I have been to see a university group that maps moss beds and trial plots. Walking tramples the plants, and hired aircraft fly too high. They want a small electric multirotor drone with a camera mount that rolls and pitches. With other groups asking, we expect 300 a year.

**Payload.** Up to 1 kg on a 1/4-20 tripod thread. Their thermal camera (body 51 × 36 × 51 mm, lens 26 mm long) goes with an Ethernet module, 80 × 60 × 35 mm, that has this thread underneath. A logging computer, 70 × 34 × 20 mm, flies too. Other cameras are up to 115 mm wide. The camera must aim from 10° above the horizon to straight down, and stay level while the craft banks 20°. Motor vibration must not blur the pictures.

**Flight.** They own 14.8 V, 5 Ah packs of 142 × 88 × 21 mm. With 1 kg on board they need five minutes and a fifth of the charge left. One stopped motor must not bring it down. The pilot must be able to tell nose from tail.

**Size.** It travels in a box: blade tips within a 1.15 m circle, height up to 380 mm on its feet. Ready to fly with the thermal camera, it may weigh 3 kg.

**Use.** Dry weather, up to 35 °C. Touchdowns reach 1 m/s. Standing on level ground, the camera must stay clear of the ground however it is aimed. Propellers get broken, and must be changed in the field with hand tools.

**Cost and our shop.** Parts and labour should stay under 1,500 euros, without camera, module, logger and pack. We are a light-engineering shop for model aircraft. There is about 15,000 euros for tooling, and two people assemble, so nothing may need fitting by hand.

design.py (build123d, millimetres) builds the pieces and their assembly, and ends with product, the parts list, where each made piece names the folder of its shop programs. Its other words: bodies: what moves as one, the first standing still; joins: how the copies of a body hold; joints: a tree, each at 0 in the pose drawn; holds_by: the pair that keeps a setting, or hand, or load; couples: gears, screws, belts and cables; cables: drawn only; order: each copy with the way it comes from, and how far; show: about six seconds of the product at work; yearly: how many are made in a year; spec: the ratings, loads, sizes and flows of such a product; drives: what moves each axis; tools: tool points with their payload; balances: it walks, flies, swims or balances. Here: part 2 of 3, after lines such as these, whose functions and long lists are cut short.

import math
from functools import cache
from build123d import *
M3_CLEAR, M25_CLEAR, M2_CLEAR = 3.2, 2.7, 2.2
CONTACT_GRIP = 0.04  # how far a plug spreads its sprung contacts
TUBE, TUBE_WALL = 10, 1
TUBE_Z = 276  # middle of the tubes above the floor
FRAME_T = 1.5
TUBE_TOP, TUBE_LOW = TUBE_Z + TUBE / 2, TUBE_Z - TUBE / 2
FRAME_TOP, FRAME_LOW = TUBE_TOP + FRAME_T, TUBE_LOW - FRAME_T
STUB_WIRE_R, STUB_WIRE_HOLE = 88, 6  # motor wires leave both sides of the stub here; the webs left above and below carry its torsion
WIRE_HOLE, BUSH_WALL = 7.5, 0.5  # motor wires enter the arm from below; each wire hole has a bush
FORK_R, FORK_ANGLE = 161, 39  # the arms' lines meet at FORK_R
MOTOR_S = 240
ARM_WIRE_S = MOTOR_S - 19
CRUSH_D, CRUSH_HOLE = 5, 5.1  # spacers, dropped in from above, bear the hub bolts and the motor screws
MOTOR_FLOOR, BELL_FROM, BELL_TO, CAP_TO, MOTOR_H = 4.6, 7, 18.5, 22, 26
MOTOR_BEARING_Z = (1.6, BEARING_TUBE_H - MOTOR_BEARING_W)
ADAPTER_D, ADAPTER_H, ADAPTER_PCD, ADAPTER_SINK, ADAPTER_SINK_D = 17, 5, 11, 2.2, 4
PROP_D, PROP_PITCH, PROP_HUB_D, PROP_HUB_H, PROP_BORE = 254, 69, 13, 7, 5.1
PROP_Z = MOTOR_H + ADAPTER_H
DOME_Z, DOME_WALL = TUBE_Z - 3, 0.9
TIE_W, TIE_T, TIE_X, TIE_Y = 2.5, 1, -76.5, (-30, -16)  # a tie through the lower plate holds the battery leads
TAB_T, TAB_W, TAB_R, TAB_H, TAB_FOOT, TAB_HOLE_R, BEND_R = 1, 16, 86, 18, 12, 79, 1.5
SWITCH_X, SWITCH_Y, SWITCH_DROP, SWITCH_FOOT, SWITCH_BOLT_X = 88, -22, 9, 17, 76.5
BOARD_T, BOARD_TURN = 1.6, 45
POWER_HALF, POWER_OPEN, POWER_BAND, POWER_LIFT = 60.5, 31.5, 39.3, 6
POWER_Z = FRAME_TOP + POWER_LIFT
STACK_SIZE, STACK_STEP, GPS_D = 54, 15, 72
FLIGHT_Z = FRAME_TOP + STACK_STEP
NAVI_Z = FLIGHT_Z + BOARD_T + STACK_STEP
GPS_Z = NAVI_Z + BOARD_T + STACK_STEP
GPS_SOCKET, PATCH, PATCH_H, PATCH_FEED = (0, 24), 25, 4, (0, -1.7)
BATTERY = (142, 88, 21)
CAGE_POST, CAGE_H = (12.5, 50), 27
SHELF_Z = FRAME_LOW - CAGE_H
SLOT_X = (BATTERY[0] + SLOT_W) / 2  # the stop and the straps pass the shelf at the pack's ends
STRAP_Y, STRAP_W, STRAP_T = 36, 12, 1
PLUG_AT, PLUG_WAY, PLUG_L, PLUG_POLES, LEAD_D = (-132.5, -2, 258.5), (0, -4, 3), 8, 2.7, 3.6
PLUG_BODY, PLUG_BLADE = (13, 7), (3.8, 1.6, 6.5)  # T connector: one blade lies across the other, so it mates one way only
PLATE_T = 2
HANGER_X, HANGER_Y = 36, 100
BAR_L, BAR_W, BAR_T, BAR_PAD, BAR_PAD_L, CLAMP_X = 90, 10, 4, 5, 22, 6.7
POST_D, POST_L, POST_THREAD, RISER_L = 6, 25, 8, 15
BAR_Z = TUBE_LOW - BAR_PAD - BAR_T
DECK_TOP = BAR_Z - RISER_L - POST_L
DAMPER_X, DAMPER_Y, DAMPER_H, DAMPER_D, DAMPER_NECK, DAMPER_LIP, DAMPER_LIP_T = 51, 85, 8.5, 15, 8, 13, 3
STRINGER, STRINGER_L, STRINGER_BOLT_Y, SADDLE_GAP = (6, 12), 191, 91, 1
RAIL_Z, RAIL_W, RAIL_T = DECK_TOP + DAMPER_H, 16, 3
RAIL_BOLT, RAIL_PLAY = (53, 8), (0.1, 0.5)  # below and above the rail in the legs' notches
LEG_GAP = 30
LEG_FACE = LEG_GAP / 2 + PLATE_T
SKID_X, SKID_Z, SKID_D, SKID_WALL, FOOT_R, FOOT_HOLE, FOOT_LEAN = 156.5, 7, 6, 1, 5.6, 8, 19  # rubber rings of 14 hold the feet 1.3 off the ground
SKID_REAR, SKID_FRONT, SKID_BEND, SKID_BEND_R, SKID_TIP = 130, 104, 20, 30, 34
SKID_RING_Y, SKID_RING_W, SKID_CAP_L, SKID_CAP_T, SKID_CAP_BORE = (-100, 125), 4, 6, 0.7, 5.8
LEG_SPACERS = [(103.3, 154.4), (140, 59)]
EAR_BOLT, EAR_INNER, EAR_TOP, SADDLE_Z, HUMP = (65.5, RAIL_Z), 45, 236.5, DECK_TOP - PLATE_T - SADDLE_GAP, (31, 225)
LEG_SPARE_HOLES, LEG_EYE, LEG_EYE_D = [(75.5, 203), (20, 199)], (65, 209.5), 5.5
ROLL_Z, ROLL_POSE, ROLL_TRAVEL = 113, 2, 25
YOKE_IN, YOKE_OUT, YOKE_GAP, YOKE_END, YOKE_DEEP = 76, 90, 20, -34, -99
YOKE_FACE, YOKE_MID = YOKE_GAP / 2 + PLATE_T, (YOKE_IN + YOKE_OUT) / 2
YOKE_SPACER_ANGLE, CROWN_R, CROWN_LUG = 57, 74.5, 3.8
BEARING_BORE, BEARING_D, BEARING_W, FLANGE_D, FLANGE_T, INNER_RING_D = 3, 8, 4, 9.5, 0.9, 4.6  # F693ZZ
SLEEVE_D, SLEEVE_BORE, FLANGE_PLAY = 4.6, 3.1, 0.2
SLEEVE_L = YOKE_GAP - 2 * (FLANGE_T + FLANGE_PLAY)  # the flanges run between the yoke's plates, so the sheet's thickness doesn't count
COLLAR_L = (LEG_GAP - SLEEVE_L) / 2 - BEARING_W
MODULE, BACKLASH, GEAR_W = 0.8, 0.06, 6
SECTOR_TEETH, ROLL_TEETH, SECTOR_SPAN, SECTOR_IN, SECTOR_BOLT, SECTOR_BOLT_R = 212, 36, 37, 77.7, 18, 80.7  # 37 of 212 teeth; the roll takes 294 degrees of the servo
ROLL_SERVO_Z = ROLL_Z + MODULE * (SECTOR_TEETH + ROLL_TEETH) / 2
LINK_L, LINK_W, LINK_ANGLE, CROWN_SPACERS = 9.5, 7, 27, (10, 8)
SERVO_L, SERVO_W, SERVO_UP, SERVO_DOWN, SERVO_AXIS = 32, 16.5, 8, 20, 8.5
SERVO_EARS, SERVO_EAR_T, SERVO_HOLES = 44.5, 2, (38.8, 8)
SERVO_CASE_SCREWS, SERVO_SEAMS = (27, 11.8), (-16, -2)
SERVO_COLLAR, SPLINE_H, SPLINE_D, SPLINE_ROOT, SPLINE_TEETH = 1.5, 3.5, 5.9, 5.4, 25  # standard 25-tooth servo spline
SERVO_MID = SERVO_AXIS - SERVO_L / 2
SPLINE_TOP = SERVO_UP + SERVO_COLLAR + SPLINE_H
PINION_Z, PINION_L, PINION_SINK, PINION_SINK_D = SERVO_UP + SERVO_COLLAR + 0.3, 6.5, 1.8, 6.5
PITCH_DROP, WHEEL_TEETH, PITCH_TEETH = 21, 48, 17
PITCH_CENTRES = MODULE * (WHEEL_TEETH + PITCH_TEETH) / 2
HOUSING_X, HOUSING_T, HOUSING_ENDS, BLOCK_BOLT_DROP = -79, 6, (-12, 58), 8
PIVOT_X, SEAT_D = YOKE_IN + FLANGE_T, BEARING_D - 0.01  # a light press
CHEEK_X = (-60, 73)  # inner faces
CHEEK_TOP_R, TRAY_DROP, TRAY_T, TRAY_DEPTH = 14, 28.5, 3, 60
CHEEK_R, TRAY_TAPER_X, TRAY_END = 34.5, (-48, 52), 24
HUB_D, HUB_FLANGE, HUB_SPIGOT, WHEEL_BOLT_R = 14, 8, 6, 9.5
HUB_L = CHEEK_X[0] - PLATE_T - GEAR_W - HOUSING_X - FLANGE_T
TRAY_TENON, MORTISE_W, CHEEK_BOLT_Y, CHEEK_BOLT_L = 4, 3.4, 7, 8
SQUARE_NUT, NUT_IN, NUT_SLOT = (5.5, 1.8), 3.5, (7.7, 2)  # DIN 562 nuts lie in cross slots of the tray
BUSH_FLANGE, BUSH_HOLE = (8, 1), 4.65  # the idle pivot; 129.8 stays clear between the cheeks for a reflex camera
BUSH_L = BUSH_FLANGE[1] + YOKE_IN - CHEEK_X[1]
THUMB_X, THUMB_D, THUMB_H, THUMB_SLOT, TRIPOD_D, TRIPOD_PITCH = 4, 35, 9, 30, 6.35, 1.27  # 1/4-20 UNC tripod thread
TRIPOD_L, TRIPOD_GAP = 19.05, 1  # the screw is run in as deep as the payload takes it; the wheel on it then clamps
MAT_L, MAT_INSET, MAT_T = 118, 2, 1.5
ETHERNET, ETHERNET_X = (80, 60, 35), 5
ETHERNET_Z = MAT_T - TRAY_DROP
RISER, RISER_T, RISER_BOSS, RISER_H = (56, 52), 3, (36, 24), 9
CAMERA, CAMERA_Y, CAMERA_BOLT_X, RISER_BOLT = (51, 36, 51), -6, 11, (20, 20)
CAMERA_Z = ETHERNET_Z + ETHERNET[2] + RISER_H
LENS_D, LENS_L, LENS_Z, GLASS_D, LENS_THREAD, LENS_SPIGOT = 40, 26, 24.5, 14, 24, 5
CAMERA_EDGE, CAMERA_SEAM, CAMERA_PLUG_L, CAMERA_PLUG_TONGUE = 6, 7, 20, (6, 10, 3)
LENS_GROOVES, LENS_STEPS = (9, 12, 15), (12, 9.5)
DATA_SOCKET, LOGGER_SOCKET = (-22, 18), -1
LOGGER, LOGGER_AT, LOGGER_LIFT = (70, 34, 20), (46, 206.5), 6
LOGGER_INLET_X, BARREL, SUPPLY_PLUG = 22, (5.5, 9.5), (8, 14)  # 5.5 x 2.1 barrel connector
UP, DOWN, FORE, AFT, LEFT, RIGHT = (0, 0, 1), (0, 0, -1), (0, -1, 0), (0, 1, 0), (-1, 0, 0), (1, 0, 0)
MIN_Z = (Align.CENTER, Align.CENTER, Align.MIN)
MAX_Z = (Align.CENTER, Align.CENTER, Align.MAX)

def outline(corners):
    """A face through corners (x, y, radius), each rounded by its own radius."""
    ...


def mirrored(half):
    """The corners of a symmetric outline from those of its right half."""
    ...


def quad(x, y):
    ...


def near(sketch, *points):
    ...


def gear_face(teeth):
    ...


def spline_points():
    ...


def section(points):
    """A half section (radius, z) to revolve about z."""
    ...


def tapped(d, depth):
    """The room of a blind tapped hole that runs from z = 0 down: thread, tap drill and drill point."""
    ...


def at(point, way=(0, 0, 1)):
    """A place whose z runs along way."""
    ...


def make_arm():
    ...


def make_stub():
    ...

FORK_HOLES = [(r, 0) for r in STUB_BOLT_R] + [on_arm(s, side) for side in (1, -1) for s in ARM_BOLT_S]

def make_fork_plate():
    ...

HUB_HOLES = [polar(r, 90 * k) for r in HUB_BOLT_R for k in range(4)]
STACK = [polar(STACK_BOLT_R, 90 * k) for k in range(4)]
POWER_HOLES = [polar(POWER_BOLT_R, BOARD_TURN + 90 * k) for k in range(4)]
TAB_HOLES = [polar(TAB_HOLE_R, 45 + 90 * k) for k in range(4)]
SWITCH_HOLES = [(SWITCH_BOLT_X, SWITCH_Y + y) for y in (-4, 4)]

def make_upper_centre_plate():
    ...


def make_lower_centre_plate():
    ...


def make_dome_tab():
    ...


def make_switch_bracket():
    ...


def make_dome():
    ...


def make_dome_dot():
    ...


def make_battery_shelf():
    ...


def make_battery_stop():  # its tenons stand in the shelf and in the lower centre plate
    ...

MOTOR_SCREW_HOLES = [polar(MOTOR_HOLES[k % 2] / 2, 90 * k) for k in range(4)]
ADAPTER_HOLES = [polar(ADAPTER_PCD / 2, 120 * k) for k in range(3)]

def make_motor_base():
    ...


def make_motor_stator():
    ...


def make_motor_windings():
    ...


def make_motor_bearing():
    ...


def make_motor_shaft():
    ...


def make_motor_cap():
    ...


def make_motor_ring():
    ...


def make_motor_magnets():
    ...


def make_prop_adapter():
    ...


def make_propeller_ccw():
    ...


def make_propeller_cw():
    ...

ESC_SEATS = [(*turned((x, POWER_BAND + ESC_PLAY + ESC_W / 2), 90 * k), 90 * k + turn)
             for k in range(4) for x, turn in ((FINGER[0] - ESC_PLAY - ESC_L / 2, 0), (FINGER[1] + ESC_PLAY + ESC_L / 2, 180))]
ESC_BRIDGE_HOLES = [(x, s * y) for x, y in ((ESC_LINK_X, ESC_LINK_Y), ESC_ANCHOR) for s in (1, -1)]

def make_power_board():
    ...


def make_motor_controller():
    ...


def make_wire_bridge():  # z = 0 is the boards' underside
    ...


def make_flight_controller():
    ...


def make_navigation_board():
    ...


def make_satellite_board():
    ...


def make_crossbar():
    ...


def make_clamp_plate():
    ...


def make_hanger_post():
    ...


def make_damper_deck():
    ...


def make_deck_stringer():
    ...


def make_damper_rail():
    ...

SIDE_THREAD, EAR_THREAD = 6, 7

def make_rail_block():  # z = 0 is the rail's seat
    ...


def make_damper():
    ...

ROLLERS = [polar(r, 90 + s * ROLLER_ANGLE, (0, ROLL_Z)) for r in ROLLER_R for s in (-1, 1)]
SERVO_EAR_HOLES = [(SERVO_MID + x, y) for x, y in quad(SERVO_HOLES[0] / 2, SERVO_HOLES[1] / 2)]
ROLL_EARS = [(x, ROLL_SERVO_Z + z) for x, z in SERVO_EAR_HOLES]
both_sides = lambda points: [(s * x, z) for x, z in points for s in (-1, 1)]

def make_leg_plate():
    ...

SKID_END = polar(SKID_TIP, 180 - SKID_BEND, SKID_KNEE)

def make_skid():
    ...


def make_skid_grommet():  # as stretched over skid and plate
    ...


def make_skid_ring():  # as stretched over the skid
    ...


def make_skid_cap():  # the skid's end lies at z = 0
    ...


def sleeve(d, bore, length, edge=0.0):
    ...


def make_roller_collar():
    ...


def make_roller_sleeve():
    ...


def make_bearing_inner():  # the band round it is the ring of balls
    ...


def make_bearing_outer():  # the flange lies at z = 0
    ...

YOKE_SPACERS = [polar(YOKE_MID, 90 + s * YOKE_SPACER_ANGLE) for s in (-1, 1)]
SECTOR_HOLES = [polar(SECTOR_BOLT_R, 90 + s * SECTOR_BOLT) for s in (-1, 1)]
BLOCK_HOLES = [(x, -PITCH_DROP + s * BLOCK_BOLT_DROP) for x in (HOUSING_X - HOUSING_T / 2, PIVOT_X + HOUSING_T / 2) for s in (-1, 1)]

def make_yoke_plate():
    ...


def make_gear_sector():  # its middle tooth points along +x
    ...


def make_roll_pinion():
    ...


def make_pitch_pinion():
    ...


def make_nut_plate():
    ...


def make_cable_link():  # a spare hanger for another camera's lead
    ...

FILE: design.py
CASE_SCREWS = [(SERVO_MID + x, y) for x, y in quad(SERVO_CASE_SCREWS[0] / 2, SERVO_CASE_SCREWS[1] / 2)]
CASE_SCREW, SEAM = (1.6, 6, 3, 1), 0.3  # shank, length, head and its height; width and depth of a seam


def make_servo_case():
    with BuildPart() as case:
        with BuildSketch(Plane.XY.offset(-SERVO_DOWN)):
            with Locations((SERVO_MID, 0)):
                RectangleRounded(SERVO_L, SERVO_W, 1.5)
        extrude(amount=SERVO_DOWN + SERVO_UP)
        with BuildSketch():
            with Locations((SERVO_MID, 0)):
                RectangleRounded(SERVO_EARS, SERVO_W, 1.5)
            with Locations(*SERVO_EAR_HOLES):
                Circle(M25_CLEAR / 2, mode=Mode.SUBTRACT)
        extrude(amount=SERVO_EAR_T)
        with Locations((0, 0, SERVO_UP)):
            Cylinder(5.5, SERVO_COLLAR, align=MIN_Z)
            Cylinder(SPLINE_D / 2 + 0.04, 2 * SERVO_COLLAR + 6, mode=Mode.SUBTRACT)
        with Locations((0, 0, SERVO_UP - 3)):
            Cylinder(5.04, 2.1, mode=Mode.SUBTRACT)  # room of the output gear
        with Locations(*[at((*p, -SERVO_DOWN), DOWN) for p in CASE_SCREWS]):
            CounterBoreHole(CASE_SCREW[0] / 2, CASE_SCREW[2] / 2 + 0.1, CASE_SCREW[3], CASE_SCREW[1] + 2)
        with BuildSketch(*[Plane.XY.offset(z) for z in SERVO_SEAMS]):
            with Locations((SERVO_MID, 0)):
                Rectangle(SERVO_L + 1, SERVO_W + 1)
                RectangleRounded(SERVO_L - 2 * SEAM, SERVO_W - 2 * SEAM, 1.5 - SEAM, mode=Mode.SUBTRACT)
        extrude(amount=SEAM, mode=Mode.SUBTRACT)
    return case.part


def make_servo_output():
    with BuildPart() as output:
        with Locations((0, 0, SERVO_UP - 3)):
            Cylinder(5, 2)
            Cylinder(SPLINE_D / 2, 3 + SERVO_COLLAR, align=MIN_Z)
        with BuildSketch(Plane.XY.offset(SERVO_UP + SERVO_COLLAR)):
            Polygon(*spline_points(), align=None)
            scale(by=0.99)
        extrude(amount=SPLINE_H)
        with Locations((0, 0, SPLINE_TOP)):
            Hole(1.5, 6)
    return output.part


# ================================================================ pitch
def make_pitch_housing():  # the pitch axis is z, the servo lies toward +x
    low, high = HOUSING_ENDS
    with BuildPart() as housing:
        with BuildSketch():
            with Locations(((low + high) / 2, 0)):
                Rectangle(high - low, YOKE_GAP)
            Circle(SEAT_D / 2, mode=Mode.SUBTRACT)
            with Locations((PITCH_CENTRES - SERVO_MID, 0)):
                RectangleRounded(SERVO_L + 0.5, SERVO_W + 0.5, 1.6, mode=Mode.SUBTRACT)
            with Locations(*[(PITCH_CENTRES - x, y) for x, y in SERVO_EAR_HOLES]):
                Circle(1.25, mode=Mode.SUBTRACT)
        extrude(amount=-HOUSING_T)
        with Locations(*[at((x, y, -HOUSING_T / 2), (0, y, 0)) for x, y in quad(BLOCK_BOLT_DROP, YOKE_GAP / 2)]):
            add(tapped(3, SIDE_THREAD), mode=Mode.SUBTRACT)
    return housing.part


def make_pivot_block():
    with BuildPart() as block:
        Box(-2 * HOUSING_ENDS[0], YOKE_GAP, HOUSING_T, align=MAX_Z)
        Hole(SEAT_D / 2)
        with Locations(*[at((x, y, -HOUSING_T / 2), (0, y, 0)) for x, y in quad(BLOCK_BOLT_DROP, YOKE_GAP / 2)]):
            add(tapped(3, SIDE_THREAD), mode=Mode.SUBTRACT)
    return block.part


HUB_TOP = HUB_L + GEAR_W + PLATE_T - 0.2
SPIGOT_R = HUB_SPIGOT / 2 - 0.02


def make_pitch_hub():
    nose = HUB_L - HUB_FLANGE
    with BuildPart() as hub:
        revolve(section([(1.5, 0), (SLEEVE_D / 2, 0), (SLEEVE_D / 2, nose), (HUB_D / 2, nose), (HUB_D / 2, HUB_L), (SPIGOT_R, HUB_L),
                         (SPIGOT_R, HUB_TOP - 0.4), (SPIGOT_R - 0.4, HUB_TOP), (1.5, HUB_TOP)]), Axis.Z)
    return hub.part


WHEEL_HOLES = [(s * WHEEL_BOLT_R, 0) for s in (-1, 1)]


def make_pitch_wheel():
    with BuildPart() as wheel:
        extrude(gear_face(WHEEL_TEETH), GEAR_W)
        Hole(HUB_SPIGOT / 2)
        with Locations(*WHEEL_HOLES):
            Hole(1.5)
    return wheel.part


TRAY_Z = -TRAY_DROP - TRAY_T / 2


def cheek(driven):
    with BuildPart() as plate:
        with BuildSketch() as plan:
            with Locations((0, -CHEEK_R / 2)):
                SlotCenterToCenter(CHEEK_R, 2 * CHEEK_TOP_R, rotation=90)
            Circle(CHEEK_R, mode=Mode.INTERSECT)
            fillet(near(plan, *both_sides([(CHEEK_TOP_R, TRAY_Z)])), 2)
            Circle((HUB_SPIGOT if driven else BUSH_HOLE) / 2, mode=Mode.SUBTRACT)
            with Locations((0, TRAY_Z)):
                SlotCenterToCenter(TRAY_TENON, MORTISE_W, mode=Mode.SUBTRACT)
            with Locations(*both_sides([(CHEEK_BOLT_Y, TRAY_Z)]), *(WHEEL_HOLES if driven else [])):
                Circle(M3_CLEAR / 2, mode=Mode.SUBTRACT)
        extrude(amount=PLATE_T)
    return plate.part


def make_driven_cheek():
    return cheek(True)


def make_idle_cheek():
    return cheek(False)


def make_pivot_bush():  # bonded into the idle cheek
    with BuildPart() as bush:
        Cylinder(BUSH_FLANGE[0] / 2, BUSH_FLANGE[1], align=MIN_Z)
        Cylinder(SLEEVE_D / 2, BUSH_L, align=MIN_Z)
        Hole(1.5)
    return bush.part


TRAY_SIDE = [(CHEEK_X[0], TRAY_END / 2, 0), *[(x, TRAY_DEPTH / 2, 6) for x in TRAY_TAPER_X], (CHEEK_X[1], TRAY_END / 2, 0)]
TRAY_OUTLINE = TRAY_SIDE + [(x, -y, r) for x, y, r in reversed(TRAY_SIDE)]
TRAY_ENDS = [Location((x, 0), turn) for x, turn in zip(CHEEK_X, (0, 180))]  # x points inward


def make_tray():
    with BuildSketch() as cross_slot:
        SlotCenterToCenter(2 * (CHEEK_BOLT_L - PLATE_T), M3_CLEAR)
        with Locations((NUT_IN + NUT_SLOT[1] / 2, 0)):
            SlotOverall(*NUT_SLOT, rotation=90)
    with BuildPart() as tray:
        with BuildSketch():
            add(outline(TRAY_OUTLINE))
            with Locations(*TRAY_ENDS):
                RectangleRounded(2 * PLATE_T, TRAY_TENON, 0.6)
                with GridLocations(1, TRAY_TENON + 2, 1, 2):
                    Circle(1, mode=Mode.SUBTRACT)  # room for the cutter at the tenon's root
                with GridLocations(1, 2 * CHEEK_BOLT_Y, 1, 2):
                    add(cross_slot.sketch, mode=Mode.SUBTRACT)
            with Locations((THUMB_X, 0)):
                SlotCenterToCenter(THUMB_SLOT, 6.6, rotation=90, mode=Mode.SUBTRACT)  # to balance the payload
            with Locations((THUMB_X - 38, 0), (THUMB_X + 41, 0)):
                RectangleRounded(26, 36, 6, mode=Mode.SUBTRACT)
        extrude(amount=TRAY_T)
    return tray.part


def make_tray_mat():
    with BuildPart() as mat:
        with BuildSketch():
            add(outline(TRAY_OUTLINE))
            offset(amount=-MAT_INSET)
            with Locations((sum(CHEEK_X) / 2, 0)):
                Rectangle(MAT_L, TRAY_DEPTH, mode=Mode.INTERSECT)
            with Locations((THUMB_X, 0)):
                SlotCenterToCenter(THUMB_SLOT, 8, rotation=90, mode=Mode.SUBTRACT)
        extrude(amount=MAT_T)
    return mat.part


def make_square_nut():
    with BuildPart() as part:
        Box(SQUARE_NUT[0], *SQUARE_NUT, align=MIN_Z)
        Hole(1.5)
    return part.part


def make_thumb_wheel():
    with BuildPart() as wheel:
        Cylinder(THUMB_D / 2, THUMB_H, align=MIN_Z)
        chamfer(wheel.edges().filter_by(GeomType.CIRCLE), 1)
        Hole(TRIPOD_D / 2)
    return wheel.part


CAMERA_HOLES = [(s * CAMERA_BOLT_X, CAMERA_Y) for s in (-1, 1)]
RISER_HOLES = both_sides([RISER_BOLT])
RISER_SINK, RISER_SINK_D = 3.5, 6


def make_camera_riser():
    with BuildPart() as riser:
        with BuildSketch():
            RectangleRounded(*RISER, 3)
        extrude(amount=RISER_T)
        with BuildSketch():
            with Locations((0, CAMERA_Y)):
                RectangleRounded(*RISER_BOSS, 3)
        extrude(amount=RISER_H)
        with Locations(*RISER_HOLES):
            Hole(M3_CLEAR / 2)
        with Locations(*[at((*p, 0), (0, 0, -1)) for p in CAMERA_HOLES]):
            CounterBoreHole(M3_CLEAR / 2, RISER_SINK_D / 2, RISER_SINK)
    return riser.part


# ================================================================ units, as sold
CAMERA_FRONT, SOCKET_SIZE, SOCKET_PROUD = CAMERA_Y - CAMERA[1] / 2, (12, 16), 4
CAMERA_SOCKETS = [Plane((s * CAMERA[0] / 2, CAMERA_Y, LENS_Z), x_dir=UP, z_dir=(s, 0, 0)) for s in (-1, 1)]


def make_camera_body():
    with BuildPart() as body:
        with Locations((0, CAMERA_Y)):
            Box(*CAMERA, align=MIN_Z)
        chamfer(body.edges().filter_by(Axis.Y).group_by(Axis.Z)[-1], CAMERA_EDGE)
        chamfer(body.faces().sort_by(Axis.Y)[0].edges(), 1)
        with Locations(*CAMERA_HOLES):
            Cylinder(1.5, 12, mode=Mode.SUBTRACT)
        with Locations(at((0, CAMERA_FRONT, CAMERA[2] - 4), (0, -1, 0))):
            Hole(1, 2)
        with Locations((0, CAMERA_Y + 2, CAMERA[2] / 2 + 2)):
            Box(CAMERA[0] - 8, CAMERA[1] - 10, CAMERA[2] - 16, mode=Mode.SUBTRACT)
        with Locations(at((0, CAMERA_FRONT, LENS_Z), FORE)):
            Hole(LENS_THREAD / 2, 8)
        with BuildSketch(Plane.XZ.offset(-CAMERA_FRONT - CAMERA_SEAM)):  # seam of the front cover
            add(outline(mirrored([(CAMERA[0] / 2 - CAMERA_EDGE, CAMERA[2], 0), (CAMERA[0] / 2, CAMERA[2] - CAMERA_EDGE, 0), (CAMERA[0] / 2, 0, 0)])))
            offset(amount=-SEAM, mode=Mode.SUBTRACT)
        extrude(amount=SEAM, mode=Mode.SUBTRACT)
        with BuildSketch(*CAMERA_SOCKETS):
            RectangleRounded(*SOCKET_SIZE, 2)
        extrude(amount=-2, mode=Mode.SUBTRACT)
    return body.part


def make_camera_lens():
    r = LENS_D / 2
    with BuildPart() as lens:
        revolve(section([(0, -LENS_SPIGOT), (LENS_THREAD / 2, -LENS_SPIGOT), (LENS_THREAD / 2, 0), (r - 3, 0), (r - 3, 6), (r, 6), (r, LENS_L - 8), (r - 2.5, LENS_L - 7), (r - 2.5, LENS_L - 1), (r - 3.5, LENS_L), (r - 6, LENS_L),
                         (LENS_STEPS[0], LENS_L - 2), (LENS_STEPS[1], LENS_L - 2), (LENS_STEPS[1], LENS_L - 3), (GLASS_D / 2, LENS_L - 4), (GLASS_D / 2, LENS_L - 6), (0, LENS_L - 6)]), Axis.Z)
        with BuildSketch(*[Plane.XY.offset(z) for z in LENS_GROOVES]):  # grip of the focusing ring
            Circle(r + 1)
            Circle(r - 0.5, mode=Mode.SUBTRACT)
        extrude(amount=0.8, mode=Mode.SUBTRACT)
    return lens.part


def make_camera_glass():
    with BuildPart() as glass:
        revolve(section([(0, 0), (GLASS_D / 2, 0), (GLASS_D / 2, 2), (3, 3, 10), (0, 3)]), Axis.Z)
    return glass.part


def make_camera_socket():
    with BuildPart() as socket:
        with BuildSketch(Plane.XY.offset(-2)):
            RectangleRounded(SOCKET_SIZE[0] + 0.04, SOCKET_SIZE[1] + 0.04, 2)
        extrude(amount=SOCKET_PROUD + 2)
        with Locations((0, 0, SOCKET_PROUD)):
            Box(CAMERA_PLUG_TONGUE[0] - CONTACT_GRIP, *CAMERA_PLUG_TONGUE[1:], align=MAX_Z, mode=Mode.SUBTRACT)
    return socket.part


def make_camera_plug():  # z = 0 is the socket's face
    with BuildPart() as plug:
        with BuildSketch():
            RectangleRounded(9, 14, 2)
        with BuildSketch(Plane.XY.offset(CAMERA_PLUG_L)):
            RectangleRounded(6, 7, 2)
        loft()
        Box(*CAMERA_PLUG_TONGUE, align=MAX_Z)
    return plug.part


def make_ethernet_module():
    front = -ETHERNET[1] / 2
    with BuildPart() as module:
        with Locations((ETHERNET_X, 0)):
            Box(*ETHERNET, align=MIN_Z)
        fillet(module.edges().filter_by(Axis.Y).group_by(Axis.Z)[-1], 6)
        with Locations((ETHERNET_X + DATA_SOCKET[0], front, DATA_SOCKET[1])):
            Box(11.9, 24, 8.3, mode=Mode.SUBTRACT)  # RJ45 socket
            with Locations((0, 8, 4)):
                Box(6.4, 4.2, 1.6, mode=Mode.SUBTRACT)
        with Locations((THUMB_X, 0)):
            Cylinder(TRIPOD_D / 2, 16, mode=Mode.SUBTRACT)
        with Locations(*[(*p, ETHERNET[2]) for p in RISER_HOLES]):
            Hole(1.5, 6)
    return module.part


def make_module_socket():
    with BuildPart() as socket:
        Cylinder(6.3, 2, align=MIN_Z)
        Cylinder(4.8, 3.2, align=MIN_Z)
        with Locations((0, 0, 3.2)):
            Hole(3, 2.5)
    return socket.part


def make_data_plug():  # RJ45 plug with its boot
    with BuildPart() as plug:
        Box(11.7, 8.1, 12, align=MAX_Z)
        with BuildSketch(Plane.YZ):
            add(outline([(4, -10, 0), (4.6, -6, 0), (4, -6, 0)]))  # latch
        extrude(amount=3, both=True)
        with BuildSketch():
            RectangleRounded(14, 12, 3)
        with BuildSketch(Plane.XY.offset(10)):
            RectangleRounded(9, 8, 3)
        loft()
    return plug.part


def make_logger():
    with BuildPart() as case:
        Box(*LOGGER)
        fillet(case.edges().filter_by(Axis.Z), 2)
        with Locations((LOGGER[0] / 2, 0, LOGGER_SOCKET)):
            Box(24, 11.9, 8.3, mode=Mode.SUBTRACT)  # RJ45 socket
            with Locations((-8, 0, 4)):
                Box(4.2, 6.4, 1.6, mode=Mode.SUBTRACT)
        with Locations(*[at((x - LOGGER_AT[0], -LOGGER[1] / 2, z - LOGGER_AT[1]), (0, -1, 0)) for x, z in LEG_SPARE_HOLES]):
            Hole(1.5, 6)
        with Locations(at((LOGGER_INLET_X, LOGGER[1] / 2, 0), AFT)):
            Hole((BARREL[0] - CONTACT_GRIP) / 2, BARREL[1] + 0.5)
    return case.part


def make_supply_plug():
    with BuildPart() as plug:
        Cylinder(SUPPLY_PLUG[0] / 2, SUPPLY_PLUG[1], align=MIN_Z)
        chamfer(plug.edges().sort_by(Axis.Z)[-1], 1.5)
        Cylinder(BARREL[0] / 2, BARREL[1], align=MAX_Z)
    return plug.part


def block(size, r):
    with BuildPart() as part:
        with BuildSketch():
            RectangleRounded(size[0], size[1], r)
        extrude(amount=size[2])
    return part.part


def make_battery():
    with BuildPart() as pack:
        Box(*BATTERY, align=MIN_Z)
        fillet(pack.edges(), 2)
    return pack.part


def make_battery_strap():  # it runs round the pack's ends
    size = (BATTERY[0], BATTERY[2] + FRAME_T)
    with BuildPart() as strap:
        with BuildSketch(Plane.XZ):
            add(outline([(x, y, r) for x, y, r in mirrored([(size[0] / 2 + STRAP_T, size[1] + STRAP_T, 2 + STRAP_T), (size[0] / 2 + STRAP_T, -STRAP_T, STRAP_T)])]))
            add(outline(mirrored([(size[0] / 2, size[1], 2), (size[0] / 2, 0, 0)])), mode=Mode.SUBTRACT)
        extrude(amount=STRAP_W / 2, both=True)
    return strap.part


PLUG = Plane(PLUG_AT, x_dir=(1, 0, 0), z_dir=PLUG_WAY).location


def on(place, *point):
    return (place * Pos(*point)).position


def battery_lead(pole):  # from the pack to its plug, as they lie
    x = PLUG_POLES * (2 * pole - 1)
    corners = [(-BATTERY[0] / 2, 20 - 4 * pole, SHELF_Z + 4 + 3 * pole), on(PLUG, x, 0, 5 * pole - 26), on(PLUG, x, 0, -PLUG_L)]
    corners.insert(1, (-88, *corners[0][1:]))
    with BuildPart() as lead:
        with BuildLine() as path:
            FilletPolyline(*corners, radius=11)
        with BuildSketch(Plane(corners[0], z_dir=(1, 0, 0))):
            Circle(LEAD_D / 2)
        sweep(path=path.line)
    return lead.part


BLADES = [Location((-PLUG_POLES, 0), 90), Location((PLUG_POLES, 0))]  # plus and minus


def make_battery_plug():  # the pack's half is the female one: its live contacts lie deep in their slots
    with BuildPart() as plug:
        with BuildSketch():
            RectangleRounded(*PLUG_BODY, 1.5)
        extrude(amount=-PLUG_L)
        with Locations(*BLADES):
            Box(PLUG_BLADE[0], PLUG_BLADE[1] - CONTACT_GRIP, PLUG_BLADE[2] + 0.5, align=MAX_Z, mode=Mode.SUBTRACT)
    return plug.part


def make_battery_socket():
    with BuildPart() as socket:
        with BuildSketch():
            RectangleRounded(*PLUG_BODY, 1.5)
        extrude(amount=PLUG_L)
        with Locations(*BLADES):
            Box(*PLUG_BLADE, align=MAX_Z)
    return socket.part


BALANCE_PLUG, INLINE_PLUG = (14.5, 4.5, 7.5), (7, 4, 13)


def make_balance_plug():  # five-pole JST XH housing
    with BuildPart() as plug:
        Box(*BALANCE_PLUG, align=MIN_Z)
        with Locations((0, 0, BALANCE_PLUG[2])), GridLocations(2.5, 1, 5, 1):
            Box(1, 1, 5, align=MAX_Z, mode=Mode.SUBTRACT)
    return plug.part


def make_inline_plug():  # a mated pair
    with BuildPart() as plug:
        Box(*INLINE_PLUG, align=MIN_Z)
        with Locations((0, 0, INLINE_PLUG[2])):
            Box(INLINE_PLUG[0] + 1, INLINE_PLUG[1] + 1, INLINE_PLUG[2] / 2, align=MAX_Z)
    return plug.part


CLIP, CLIP_WAY, DATA_D = (11, 9, 7.5), (2, 4.2), 4.4


def make_cable_clip():
    with BuildPart() as clip:
        with BuildSketch(Plane.XZ):
            add(outline(mirrored([(CLIP[0] / 2, CLIP[2], 3), (CLIP[0] / 2, 0, 0)])))
            with Locations(CLIP_WAY):
                Circle(DATA_D / 2, mode=Mode.SUBTRACT)
                Rectangle(CLIP[0], DATA_D - 1, align=(Align.MIN, Align.CENTER), mode=Mode.SUBTRACT)
        extrude(amount=CLIP[1] / 2, both=True)
    return clip.part


RADIO, RADIO_X, TELEMETRY, TELEMETRY_X, BUZZER_R = (30, 18, 9), -122, (28, 14, 8), 182, 122


def make_radio():
    with BuildPart() as radio:
        Box(RADIO[0] - 6, RADIO[1] - 4, RADIO[2], align=MIN_Z)
        with Locations((0, 0, 1), (0, 0, RADIO[2] - 1)):
            Box(RADIO[0], RADIO[1], 1, align=MIN_Z)
        with Locations((6, 0, RADIO[2])):
            Cylinder(0.5, 24, align=MIN_Z)  # whip aerial
    return radio.part


def make_buzzer():
    with BuildPart() as buzzer:
        Cylinder(6, 8, align=MIN_Z)
        with Locations((0, 0, 8)):
            Hole(1, 2)
    return buzzer.part


def make_patch_aerial():
    with BuildPart() as patch:
        with BuildSketch():
            RectangleRounded(PATCH, PATCH, 2)
        extrude(amount=PATCH_H)
        with Locations((*PATCH_FEED, PATCH_H - 0.5)):
            Sphere(1.8)  # solder on the feed pin
    return patch.part


STRIP_FROM, STRIP_LEDS, LED_PITCH, SLEEVE_S = 72, 10, 14, (50, 68)


def make_light_strip():
    with BuildPart() as strip:
        with Locations((STRIP_LEDS * LED_PITCH / 2, 0)):
            Box(STRIP_LEDS * LED_PITCH, 8, 0.4, align=MAX_Z)
            with GridLocations(LED_PITCH, 1, STRIP_LEDS, 1):
                Box(5, 5, 2, align=MAX_Z)
    return strip.part


def make_arm_tape():
    with BuildPart() as tape:
        with BuildSketch(Plane.YZ.offset(SLEEVE_S[0])):
            RectangleRounded(TUBE + 0.8, TUBE + 0.8, 0.4)
            Rectangle(TUBE, TUBE, mode=Mode.SUBTRACT)
        extrude(amount=SLEEVE_S[1] - SLEEVE_S[0])
    return tape.part


def make_wire_bush(hole=WIRE_HOLE):  # slit, so that its two barbs pass the hole
    r, bore, reach = hole / 2, hole / 2 - BUSH_WALL, TUBE_WALL + 0.5
    with BuildPart() as bush:
        revolve(section([(bore, 0.6), (r + 0.8, 0.6), (r + 0.8, 0), (r, 0), (r, -TUBE_WALL), (r + 0.4, -TUBE_WALL), (r - 0.1, -reach), (bore, -reach)]), Axis.Z)
        with Locations(*[(0, s * (r + 1.1), -TUBE_WALL) for s in (-1, 1)]):
            Box(2 * hole, 2, 1, align=MAX_Z, mode=Mode.SUBTRACT)
        with Locations((0, r)):
            Box(2.5, 4, 4, mode=Mode.SUBTRACT)
    return bush.part


def cable_tie(length, height, r):
    """Drawn tight round a room of length x height, with its head at +y and its tail cut off."""
    with BuildPart() as tie:
        with BuildSketch():
            RectangleRounded(length + 2 * TIE_T, height + 2 * TIE_T, r + TIE_T)
            RectangleRounded(length, height, r, mode=Mode.SUBTRACT)
        extrude(amount=TIE_W / 2, both=True)
        with Locations((0, height / 2)):
            Box(4.5, 3.6, 4.5, align=(Align.CENTER, Align.MIN, Align.CENTER))
    return tie.part


def make_shutter_plug():  # 2.5 mm angled jack plug
    with BuildPart() as plug:
        Cylinder(2.5, 12, align=MAX_Z)
        with Locations(at((-3, 0, -12), RIGHT)):
            Cylinder(3, 8, align=MIN_Z)
        with Locations(at((5, 0, -12), RIGHT)):
            Cylinder(1.25, 11, align=MIN_Z)
    return plug.part


SWITCH_CASE, SWITCH_COVER, SWITCH_BUSH, SWITCH_PIVOT, SWITCH_TILT = (13, 8, 10), 1, 9, 7, 6
SWITCH_TAGS = (-4.7, 0)


def make_switch_case():
    with BuildPart() as case:
        with Locations((0, 0, -SWITCH_COVER)):
            Box(*SWITCH_CASE[:2], SWITCH_CASE[2] - SWITCH_COVER, align=MAX_Z)
        with Locations(*[(x, 0, -SWITCH_CASE[2]) for x in SWITCH_TAGS]):
            Box(0.8, 2, 3, align=MAX_Z)
    return case.part


def make_switch_bush():
    with BuildPart() as bush:
        Box(*SWITCH_CASE[:2], SWITCH_COVER, align=MAX_Z)
        Cylinder(3, SWITCH_BUSH, align=MIN_Z)
        with Locations((0, 0, SWITCH_PIVOT - 2.2)):
            Cylinder(2.2, SWITCH_BUSH, align=MIN_Z, mode=Mode.SUBTRACT)
    return bush.part


def make_switch_lever():
    with BuildPart() as lever:
        with Locations(Location((0, 0, SWITCH_PIVOT), (0, -SWITCH_TILT, 0))):
            Sphere(2.15)
            Cone(1, 1.5, 12, align=MIN_Z)
    return lever.part


def screw(d, length, head_d, head_h, key, domed):
    r = head_d / 2
    head = [(r, 0.15 * head_h), (0.72 * r, 0.8 * head_h, 0.6 * r), (0.42 * r, head_h)] if domed else [(r, 0.9 * head_h), (0.9 * r, head_h)]
    with BuildPart() as part:
        revolve(section([(0, -length), (0.38 * d, -length), (d / 2, 0.12 * d - length), (d / 2, 0), (r, 0), *head, (0, head_h)]), Axis.Z)
        with BuildSketch(Plane.XY.offset(head_h)):
            RegularPolygon(key / 2, 6, major_radius=False)
        extrude(amount=-0.6 * head_h, mode=Mode.SUBTRACT)
    return part.part


@cache
def button(length, d=3):  # ISO 7380
    return screw(d, length, *{3: (5.7, 1.65, 2), 2.5: (4.7, 1.4, 1.5)}[d], True)


@cache
def nut(d, flats, height, collar=0.0):
    with BuildPart() as part:
        with BuildSketch():
            RegularPolygon(flats / 2, 6, major_radius=False)
        extrude(amount=height)
        if collar:
            with Locations((0, 0, height)):
                Cone(0.47 * flats, 0.4 * flats, collar, align=MIN_Z)
        Hole(d / 2)
    return part.part


def standoff(length, stud=0, d=0, deep=7):
    """M3, hexagonal or round; tapped from z = 0, and at its top tapped too or with a stud."""
    with BuildPart() as part:
        with BuildSketch():
            Circle(d / 2) if d else RegularPolygon(2.75, 6, major_radius=False)
        extrude(amount=length)
        Cylinder(1.5, deep if stud else length, align=MIN_Z, mode=Mode.SUBTRACT)
        if stud:
            with Locations((0, 0, length)):
                Cylinder(1.5, stud, align=MIN_Z)
    return part.part


# ================================================================ places
FORKS = [Rot(0, 0, -90 + 90 * k) for k in range(4)]  # front, right, rear, left
ARMS = [fork * Pos(FORK_R, 0, TUBE_Z) * Rot(0, 0, side * FORK_ANGLE) for fork in FORKS for side in (-1, 1)]
MOTORS = [arm * Pos(MOTOR_S, 0, TUBE / 2) for arm in ARMS]
PROPS = [Pos(motor.position + Vector(0, 0, PROP_Z)) for motor in MOTORS]
LIT_ARMS = [0, 1, 4, 5]
DIAGONALS = [Rot(0, 0, 45 + 90 * k) for k in range(4)]
BOARDS = Rot(0, 0, BOARD_TURN)
POWER = Pos(0, 0, POWER_Z) * BOARDS
CONTROLLERS = [POWER * Pos(x, y) * Rot(0, 0, turn) for x, y, turn in ESC_SEATS]
FLIGHT, NAVI, GPS = (Pos(0, 0, z) * BOARDS for z in (FLIGHT_Z, NAVI_Z, GPS_Z))
SWITCH = Plane((SWITCH_X, SWITCH_Y, FRAME_LOW - SWITCH_DROP), x_dir=DOWN, z_dir=RIGHT).location * Rot(0, 0, 90)
UPRIGHT = Rot(90, 0, 0)  # a plate's y is up, its thickness runs forward
YOKE = Pos(0, 0, ROLL_Z) * Rot(0, ROLL_POSE, 0)
TRAY = YOKE * Pos(0, 0, -PITCH_DROP)
ROLL_SERVO = Plane((0, -LEG_FACE - SERVO_EAR_T, ROLL_SERVO_Z), x_dir=RIGHT, z_dir=AFT).location
ROLL_OUTPUT = ROLL_SERVO * Rot(0, 0, 90 + 180 / ROLL_TEETH - ROLL_POSE * SECTOR_TEETH / ROLL_TEETH)
PITCH_SERVO = TRAY * Plane((HOUSING_X, 0, PITCH_CENTRES), x_dir=DOWN, z_dir=RIGHT).location
PITCH_OUTPUT = PITCH_SERVO * Rot(0, 0, 180 / PITCH_TEETH)
ROLLER_BEARINGS = [at((x, s * SLEEVE_L / 2, z), (0, s, 0)) for s in (-1, 1) for x, z in ROLLERS]
PIVOT_BEARINGS = [TRAY * at((HOUSING_X + FLANGE_T, 0, 0), LEFT), TRAY * at((PIVOT_X - FLANGE_T, 0, 0), RIGHT)]
across = lambda x: TRAY * Plane((x, 0, 0), x_dir=AFT, z_dir=RIGHT).location
CAMERA_AT = TRAY * Pos(0, 0, CAMERA_Z)
LENS_AT = CAMERA_AT * at((0, CAMERA_FRONT, LENS_Z), FORE)
ETHERNET_AT = TRAY * Pos(0, 0, ETHERNET_Z)
LOGGER_Y = LEG_FACE + LOGGER_LIFT + LOGGER[1] / 2

DATA_PLUGS = [ETHERNET_AT * Plane((ETHERNET_X + DATA_SOCKET[0], -ETHERNET[1] / 2, DATA_SOCKET[1]), x_dir=RIGHT, z_dir=FORE).location,
              Plane((LOGGER_AT[0] + LOGGER[0] / 2, LOGGER_Y, LOGGER_AT[1] + LOGGER_SOCKET), x_dir=AFT, z_dir=RIGHT).location]
level = lambda points, z, way=UP: [at((*p, z), way) for p in points]
facing = lambda points, y, way: [at((x, y, z), way) for x, z in points]
two_faces = lambda points, y: facing(points, -y, FORE) + facing(points, y, AFT)
BUFFER_THREAD = 3.5
BRIDGES = [board * Pos(x, y) * Rot(0, 0, 180 * (x < 0)) for board in CONTROLLERS for x, y in ESC_BRIDGE_HOLES]
STUB_BUSHES = [fork * Plane((STUB_WIRE_R, s * TUBE / 2, TUBE_Z), x_dir=RIGHT, z_dir=(0, s, 0)).location for fork in FORKS for s in (-1, 1)]
ARM_BUSHES = [arm * Pos(ARM_WIRE_S, 0, -TUBE / 2) * Rot(180, 0, 90) for arm in ARMS]  # the slit lies along the arm, away from the outer wires
LEAD_TIE, LEAD_TIE_ROOM = Plane((TIE_X, sum(TIE_Y) / 2, TUBE_LOW + (LEAD_D - FRAME_T) / 2), x_dir=AFT, z_dir=LEFT).location, (TIE_Y[1] - TIE_Y[0] - TIE_T, LEAD_D + FRAME_T, 0.5)
SERVO_TIE, SERVO_TIE_ROOM = Pos(-LEG_SPACERS[0][0] - 2, 0, LEG_SPACERS[0][1]) * UPRIGHT, (10, 6, 2.99)  # round a leg spacer and the pitch servo's lead
SHUTTER_PLUG = Pos(95, 36, 100) * Rot(0, 0, 150)
BALANCE_AT = Plane((-110, -13, 262), x_dir=(-0.3, 0.6, 0.6), z_dir=(-2, 0, -1)).location
INLINE_AT = Plane((119, -4, 286), x_dir=AFT, z_dir=RIGHT).location
CLIP_AT = Plane((106, LEG_FACE, 163), x_dir=RIGHT, z_dir=AFT).location
SUPPLY_AT = at((LOGGER_AT[0] + LOGGER_INLET_X, LOGGER_Y + LOGGER[1] / 2, LOGGER_AT[1]), AFT)
CAMERA_PLUG = CAMERA_AT * CAMERA_SOCKETS[1].offset(SOCKET_PROUD).location
CHEEK_BOLTS = [TRAY * end * at((0, y, TRAY_Z), LEFT) for end in TRAY_ENDS for y in (-CHEEK_BOLT_Y, CHEEK_BOLT_Y)]
CLAMP_HOLES, HANGERS, STRINGER_HOLES = quad(CLAMP_X, HANGER_Y), quad(HANGER_X, HANGER_Y), quad(HANGER_X, STRINGER_BOLT_Y)

if __name__ == "__main__":
    arm, fork_plate, centre_spacer = make_arm(), make_fork_plate(), sleeve(6, M3_CLEAR, TUBE)
    lock_nut, plain_nut = nut(3, 5.5, 2.4, 1.6), nut(3, 5.5, 2.4)
    bearing_inner, bearing_outer, servo_case, servo_output = make_bearing_inner(), make_bearing_outer(), make_servo_case(), make_servo_output()
    put = lambda piece, places: [place * piece for place in places]
    assembly = Compound(children=[
        Pos(0, 0, FRAME_LOW) * make_lower_centre_plate(),  # Lower centre plate-1
        Pos(0, 0, TUBE_TOP) * make_upper_centre_plate(),  # Upper centre plate-1
        *put(make_stub(), [fork * Pos(0, 0, TUBE_Z) for fork in FORKS]),  # Stub
        *put(arm, ARMS[:2]),  # Front arm
        *put(arm, ARMS[2:]),  # Arm
        *put(fork_plate, [fork * Pos(0, 0, z) for z in (FRAME_LOW, TUBE_TOP) for fork in FORKS]),  # Fork plate
        *put(button(18), [fork * place for fork in FORKS for place in level(FORK_HOLES, FRAME_TOP)]),  # Fork bolt
        *put(lock_nut, [fork * place for fork in FORKS for place in level(FORK_HOLES, FRAME_LOW, DOWN)]),  # Fork nut
        *put(button(16), level(STACK, FRAME_LOW, DOWN)),  # Stack bolt
        *put(button(18), level(HUB_HOLES, FRAME_LOW, DOWN)),  # Hub bolt
        *put(lock_nut, level(HUB_HOLES, FRAME_TOP)),  # Hub nut
        *put(make_motor_base(), MOTORS),  # Motor base
        *put(make_motor_stator(), MOTORS),  # Motor stator
        *put(make_motor_windings(), MOTORS),  # Motor windings
        *put(make_motor_bearing(), [motor * Pos(0, 0, z) for z in MOTOR_BEARING_Z for motor in MOTORS]),  # Motor bearing
        *put(make_motor_shaft(), MOTORS),  # Motor shaft
        *put(make_motor_cap(), MOTORS),  # Motor cap
        *put(make_motor_ring(), MOTORS),  # Motor ring
        *put(make_motor_magnets(), MOTORS),  # Motor magnets
        *put(sleeve(CRUSH_D, M3_CLEAR, TUBE - TUBE_WALL), [motor * place for motor in MOTORS for place in level(MOTOR_SCREW_HOLES[::2], TUBE_WALL - TUBE)] + level(HUB_HOLES, TUBE_LOW + TUBE_WALL)),  # Crush spacer
        *put(button(14), [motor * place for motor in MOTORS for place in level(MOTOR_SCREW_HOLES[::2], -TUBE, DOWN)]),  # Motor screw
        *put(make_prop_adapter(), [motor * Pos(0, 0, MOTOR_H) for motor in MOTORS]),  # Prop adapter
        *put(screw(2, 6, 3.8, 2, 1.5, False), [motor * place for motor in MOTORS for place in level(ADAPTER_HOLES, PROP_Z - ADAPTER_SINK)]),  # Adapter screw
        *put(make_propeller_cw(), PROPS[::2]),  # Clockwise propeller
        *put(make_propeller_ccw(), PROPS[1::2]),  # Anticlockwise propeller
        *put(sleeve(10, 5.3, 1), [prop * Pos(0, 0, PROP_HUB_H) for prop in PROPS]),  # Prop washer
        *put(nut(5, 8, 4.7, 1.5), [prop * Pos(0, 0, PROP_HUB_H + 1) for prop in PROPS]),  # Prop nut
        *put(make_light_strip(), [ARMS[k] * Pos(STRIP_FROM, 0, -TUBE / 2) for k in LIT_ARMS]),  # Light strip
        ARMS[0] * make_arm_tape(),  # Arm tape-1
        *put(make_wire_bush(STUB_WIRE_HOLE), STUB_BUSHES),  # Stub wire bush
        *put(make_wire_bush(), ARM_BUSHES),  # Wire bush
        LEAD_TIE * cable_tie(*LEAD_TIE_ROOM),  # Battery lead tie-1
        SERVO_TIE * cable_tie(*SERVO_TIE_ROOM),  # Servo lead tie-1
        SHUTTER_PLUG * make_shutter_plug(),  # Shutter plug-1
        BALANCE_AT * make_balance_plug(),  # Balance plug-1
        INLINE_AT * make_inline_plug(),  # Telemetry plug-1
        CLIP_AT * make_cable_clip(),  # Cable clip-1
        *put(centre_spacer, level(POWER_HOLES, TUBE_LOW)),  # Centre spacer
        *put(standoff(POWER_LIFT), level(POWER_HOLES, FRAME_TOP)),  # Board spacer
        *put(button(25), level(POWER_HOLES, FRAME_LOW, DOWN)),  # Board bolt
        *put(lock_nut, level(POWER_HOLES, POWER_Z + BOARD_T)),  # Board nut
        POWER * make_power_board(),  # Power board-1
        *put(make_motor_controller(), CONTROLLERS),  # Motor controller
        *put(make_wire_bridge(), BRIDGES),  # Wire bridge
        *put(standoff(STACK_STEP, 6, 8, BUFFER_THREAD), level(STACK, FRAME_TOP)),  # Stack mount
        FLIGHT * make_flight_controller(),  # Flight controller-1
        NAVI * make_navigation_board(),  # Navigation board-1
        GPS * make_satellite_board(),  # Satellite board-1
        GPS * Pos(0, 0, BOARD_T) * make_patch_aerial(),  # Patch aerial-1
        *put(standoff(STACK_STEP, 6), level(STACK, FLIGHT_Z + BOARD_T) + level(STACK, NAVI_Z + BOARD_T)),  # Stack standoff
        *put(plain_nut, level(STACK, GPS_Z + BOARD_T)),  # Stack nut
        *put(make_dome_tab(), [turn * Pos(TAB_R, 0, TUBE_LOW) for turn in DIAGONALS]),  # Dome tab
        *put(button(8), level(TAB_HOLES, FRAME_LOW, DOWN) + level(SWITCH_HOLES, FRAME_LOW - TAB_T, DOWN)),  # Bracket screw
        *put(lock_nut, level(TAB_HOLES, TUBE_LOW + TAB_T) + level(SWITCH_HOLES, TUBE_LOW)),  # Bracket nut
        *put(make_dome_dot(), [turn * Pos(0, 0, DOME_Z) for turn in DIAGONALS]),  # Dome dot
        Pos(0, 0, DOME_Z) * make_dome(),  # Dome-1
        Pos(SWITCH_X + TAB_T, SWITCH_Y, FRAME_LOW) * Rot(180, 0, 0) * make_switch_bracket(),  # Switch bracket-1
        SWITCH * make_switch_case(),  # Switch case-1
        SWITCH * make_switch_bush(),  # Switch bush-1
        SWITCH * make_switch_lever(),  # Switch lever-1
        SWITCH * Pos(0, 0, TAB_T) * nut(6, 8, 2),  # Switch nut-1
        Pos(RADIO_X, 0, TUBE_TOP) * make_radio(),  # Radio receiver-1
        Pos(TELEMETRY_X, 0, FRAME_TOP) * block(TELEMETRY, 1),  # Telemetry module-1
        Pos(0, BUZZER_R, TUBE_TOP) * make_buzzer(),  # Buzzer-1
        *put(standoff(CAGE_H), level(quad(*CAGE_POST), SHELF_Z)),  # Cage post
        *put(button(8), level(quad(*CAGE_POST), TUBE_LOW) + level(quad(*CAGE_POST), SHELF_Z - FRAME_T, DOWN)),  # Cage screw
        Pos(0, 0, SHELF_Z - FRAME_T) * make_battery_shelf(),  # Battery shelf-1
        Plane((SLOT_X - PLATE_T / 2, 0, SHELF_Z), x_dir=AFT, z_dir=RIGHT).location * make_battery_stop(),  # Battery stop-1
        Pos(0, 0, SHELF_Z) * make_battery(),  # Battery-1
        *put(make_battery_strap(), [Pos(0, s * STRAP_Y, SHELF_Z - FRAME_T) for s in (-1, 1)]),  # Battery strap
        battery_lead(0),  # Battery plus lead-1
        battery_lead(1),  # Battery minus lead-1
        PLUG * make_battery_plug(),  # Battery plug-1
        PLUG * make_battery_socket(),  # Battery socket-1
        *put(make_crossbar(), [Pos(0, s * HANGER_Y, BAR_Z) for s in (-1, 1)]),  # Crossbar
        *put(make_clamp_plate(), [Pos(0, s * HANGER_Y, TUBE_TOP) for s in (-1, 1)]),  # Clamp plate
        *put(button(28), level(CLAMP_HOLES, TUBE_TOP + TRAY_T)),  # Clamp bolt
        *put(lock_nut, level(CLAMP_HOLES, BAR_Z, DOWN)),  # Clamp nut
        *put(standoff(RISER_L, 6), level(HANGERS, BAR_Z, DOWN)),  # Hanger standoff
        *put(make_hanger_post(), level(HANGERS, DECK_TOP)),  # Hanger post
        *put(button(10), level(HANGERS, BAR_Z + BAR_T)),  # Crossbar screw
        *put(button(8), level(HANGERS, DECK_TOP - PLATE_T, DOWN)),  # Deck screw
        Pos(0, 0, DECK_TOP - PLATE_T) * make_damper_deck(),  # Damper deck-1
        *put(make_deck_stringer(), [Pos(s * HANGER_X, 0, DECK_TOP + STRINGER[1] / 2) * Rot(0, 0, 90) for s in (-1, 1)]),  # Deck stringer
        *put(button(20), level(STRINGER_HOLES, DECK_TOP + STRINGER[1])),  # Stringer bolt
        *put(lock_nut, level(STRINGER_HOLES, DECK_TOP - PLATE_T, DOWN)),  # Stringer nut
        *put(make_damper(), level(quad(DAMPER_X, DAMPER_Y), DECK_TOP)),  # Damper
        *put(make_damper_rail(), [Rot(0, 0, a) * Pos(DAMPER_X, 0, RAIL_Z) for a in (180, 0)]),  # Damper rail
        *put(make_rail_block(), [Rot(0, 0, a) * Pos(0, 0, RAIL_Z) for a in (180, 0)]),  # Rail block
        *put(button(8), level(quad(*RAIL_BOLT), RAIL_Z + RAIL_T)),  # Rail screw
        *put(make_leg_plate(), [Pos(0, y, 0) * UPRIGHT for y in (-LEG_GAP / 2, LEG_FACE)]),  # Leg plate
        *put(sleeve(6, 3, LEG_GAP, 0.2), facing(both_sides(LEG_SPACERS), -LEG_GAP / 2, AFT)),  # Leg spacer
        *put(button(8), two_faces(both_sides([*LEG_SPACERS, EAR_BOLT]), LEG_FACE)),  # Leg screw
        *put(make_skid_grommet(), two_faces(both_sides([(SKID_X, SKID_Z)]), LEG_GAP / 2)),  # Skid grommet
        *put(make_skid(), [Pos(s * SKID_X, 0, SKID_Z) for s in (-1, 1)]),  # Skid
        *put(make_skid_ring(), [at((s * SKID_X, y, SKID_Z), AFT) for y in SKID_RING_Y for s in (-1, 1)]),  # Skid ring
        *put(make_skid_cap(), [Pos(s * SKID_X, SKID_END[0], SKID_Z + SKID_END[1]) * Rot(90 - SKID_BEND, 0, 0) for s in (-1, 1)]),  # Skid cap
        *put(screw(3, 40, 5.5, 3, 2.5, False), facing(ROLLERS, -LEG_FACE, FORE)),  # Roller bolt
        *put(lock_nut, facing(ROLLERS, LEG_FACE, AFT)),  # Roller nut
        *put(make_roller_collar(), two_faces(ROLLERS, LEG_GAP / 2 - COLLAR_L)),  # Roller collar
        *put(make_roller_sleeve(), facing(ROLLERS, -SLEEVE_L / 2, AFT)),  # Roller sleeve
        *put(bearing_inner, ROLLER_BEARINGS + PIVOT_BEARINGS),  # Bearing inner ring
        *put(bearing_outer, ROLLER_BEARINGS + PIVOT_BEARINGS),  # Bearing outer ring
        *put(servo_case, [ROLL_SERVO, PITCH_SERVO]),  # Servo case
        *put(servo_output, [ROLL_OUTPUT, PITCH_OUTPUT]),  # Servo output
        *put(screw(*CASE_SCREW, 1.3, True), [servo * place for servo in (ROLL_SERVO, PITCH_SERVO) for place in level(CASE_SCREWS, CASE_SCREW[3] - SERVO_DOWN, DOWN)]),  # Servo case screw
        *put(button(8, 2.5), facing(ROLL_EARS, -LEG_FACE - SERVO_EAR_T, FORE) + [PITCH_SERVO * place for place in level(SERVO_EAR_HOLES, SERVO_EAR_T)]),  # Servo screw
        *put(make_nut_plate(), [ROLL_SERVO * Pos(SERVO_MID + s * SERVO_HOLES[0] / 2, 0, SERVO_EAR_T + PLATE_T) for s in (-1, 1)]),  # Nut plate
        ROLL_OUTPUT * Pos(0, 0, PINION_Z) * make_roll_pinion(),  # Roll pinion-1
        PITCH_OUTPUT * Pos(0, 0, PINION_Z) * make_pitch_pinion(),  # Pitch pinion-1
        *put(button(6), [output * Pos(0, 0, PINION_Z + PINION_L - PINION_SINK) for output in (ROLL_OUTPUT, PITCH_OUTPUT)]),  # Pinion screw
        *put(make_yoke_plate(), [YOKE * Pos(0, y, 0) * UPRIGHT for y in (-YOKE_GAP / 2, YOKE_FACE)]),  # Yoke plate
        YOKE * Pos(0, GEAR_W - YOKE_GAP / 2, 0) * UPRIGHT * Rot(0, 0, 90) * make_gear_sector(),  # Gear sector-1
        *put(sleeve(6, 3, YOKE_GAP, 0.2), [YOKE * place for place in facing(YOKE_SPACERS, -YOKE_GAP / 2, AFT)]),  # Yoke spacer
        *put(button(8), [YOKE * place for place in two_faces(YOKE_SPACERS, YOKE_FACE)]),  # Yoke screw
        *put(button(8), [YOKE * place for place in facing(SECTOR_HOLES, -YOKE_FACE, FORE)]),  # Sector screw
        *put(button(6), [YOKE * place for place in two_faces(BLOCK_HOLES, YOKE_FACE)]),  # Block screw
        YOKE * at((0, -YOKE_GAP / 2, CROWN_R), AFT) * centre_spacer,  # Long crown spacer-1
        YOKE * at((0, YOKE_GAP / 2, CROWN_R), FORE) * sleeve(6, M3_CLEAR, CROWN_SPACERS[1]),  # Short crown spacer-1
        YOKE * Pos(0, YOKE_GAP / 2 - CROWN_SPACERS[1], CROWN_R) * UPRIGHT * Rot(0, 0, LINK_ANGLE - 90) * make_cable_link(),  # Cable link-1
        YOKE * at((0, -YOKE_FACE, CROWN_R), FORE) * button(30),  # Crown bolt-1
        YOKE * at((0, YOKE_FACE, CROWN_R), AFT) * lock_nut,  # Crown nut-1
        TRAY * Plane((HOUSING_X, 0, 0), x_dir=UP, z_dir=RIGHT).location * make_pitch_housing(),  # Pitch housing-1
        TRAY * Plane((PIVOT_X, 0, 0), x_dir=UP, z_dir=LEFT).location * make_pivot_block(),  # Pivot block-1
        across(HOUSING_X + FLANGE_T) * make_pitch_hub(),  # Pitch hub-1
        across(CHEEK_X[0] - PLATE_T - GEAR_W) * make_pitch_wheel(),  # Pitch wheel-1
        across(CHEEK_X[0] - PLATE_T) * make_driven_cheek(),  # Driven cheek-1
        across(CHEEK_X[1]) * make_idle_cheek(),  # Idle cheek-1
        across(CHEEK_X[0]) * sleeve(7, M3_CLEAR, 0.5),  # Hub washer-1
        across(CHEEK_X[1] - BUSH_FLANGE[1]) * make_pivot_bush(),  # Pivot bush-1
        PIVOT_BEARINGS[0] * Pos(0, 0, BEARING_W) * button(12),  # Pivot screw-1
        PIVOT_BEARINGS[1] * Pos(0, 0, BEARING_W) * button(8),  # Bush screw-1
        *put(button(8), [across(CHEEK_X[0]) * place for place in level([(0, 0)], 0.5) + level(WHEEL_HOLES, 0)]),  # Wheel screw
        TRAY * Pos(0, 0, -TRAY_DROP - TRAY_T) * make_tray(),  # Tray-1
        TRAY * Pos(0, 0, -TRAY_DROP) * make_tray_mat(),  # Tray mat-1
        *put(button(CHEEK_BOLT_L), [place * Pos(0, 0, PLATE_T) for place in CHEEK_BOLTS]),  # Cheek screw
        *put(make_square_nut(), [place * Pos(0, 0, -NUT_IN - SQUARE_NUT[1]) for place in CHEEK_BOLTS]),  # Cheek nut
        TRAY * at((THUMB_X, 0, -TRAY_DROP - TRAY_T), DOWN) * make_thumb_wheel(),  # Thumb wheel-1
        TRAY * at((THUMB_X, 0, -TRAY_DROP - TRAY_T - THUMB_H - TRIPOD_GAP), DOWN) * screw(TRIPOD_D, TRIPOD_L, 9.5, 3.2, 3.2, False),  # Tripod screw-1
        ETHERNET_AT * make_ethernet_module(),  # Ethernet module-1
        *put(make_module_socket(), [ETHERNET_AT * at((x, -ETHERNET[1] / 2, DATA_SOCKET[1]), FORE) for x in (ETHERNET_X + 1, ETHERNET_X + 19)]),  # Module socket
        CAMERA_AT * Pos(0, 0, -RISER_H) * make_camera_riser(),  # Camera riser-1
        *put(button(8), [CAMERA_AT * place for place in level(RISER_HOLES, RISER_T - RISER_H)]),  # Riser screw
        *put(button(10), [CAMERA_AT * place for place in level(CAMERA_HOLES, RISER_SINK - RISER_H, DOWN)]),  # Camera screw
        CAMERA_AT * make_camera_body(),  # Camera body-1
        LENS_AT * make_camera_lens(),  # Camera lens-1
        LENS_AT * Pos(0, 0, LENS_L - 6) * make_camera_glass(),  # Camera glass-1
        *put(make_camera_socket(), [CAMERA_AT * plane.location for plane in CAMERA_SOCKETS]),  # Camera socket
        CAMERA_PLUG * make_camera_plug(),  # Camera plug-1
        Pos(LOGGER_AT[0], LOGGER_Y, LOGGER_AT[1]) * make_logger(),  # Logging computer-1
        *put(sleeve(6, M3_CLEAR, LOGGER_LIFT), facing(LEG_SPARE_HOLES, LEG_FACE, AFT)),  # Logger spacer
        *put(button(12), facing(LEG_SPARE_HOLES, LEG_GAP / 2, FORE)),  # Logger screw
        *put(make_data_plug(), DATA_PLUGS),  # Data plug
        SUPPLY_AT * make_supply_plug(),  # Supply plug-1
    ])

# ================================================================ cables
def on_bodies(points):
    """A point is the frame's, unless it names its own body."""
    return zip(*((p[0], Vector(p[1])) if isinstance(p, tuple) and isinstance(p[0], str) else ("frame", Vector(p)) for p in points))


def wire(d, finish, points, bend=3.3):
    """A cable along straight runs between points, bent with a radius of bend x d."""
    bodies, spots = on_bodies(points)
    ways = [(b - a).normalized() for a, b in zip(spots, spots[1:])]
    cuts = [0, *(bend * d * math.tan(math.radians(a.get_angle(b)) / 2) for a, b in zip(ways, ways[1:])), 0]
    through = [(bodies[0], spots[0], ways[0])]
    for k, way in enumerate(ways):
        room = (spots[k + 1] - spots[k]).length
        share = min(1, room / max(cuts[k] + cuts[k + 1], 1e-6))
        for name, p in ((bodies[k], spots[k] + way * cuts[k] * share), (bodies[k + 1], spots[k + 1] - way * cuts[k + 1] * share)):
            if (p - through[-1][1]).length > 0.3:
                through.append((name, p, way))
    return {"d": d, "finish": finish, "through": [[name, [round(v, 2) for v in p], [round(v, 3) for v in way]] for name, p, way in through]}
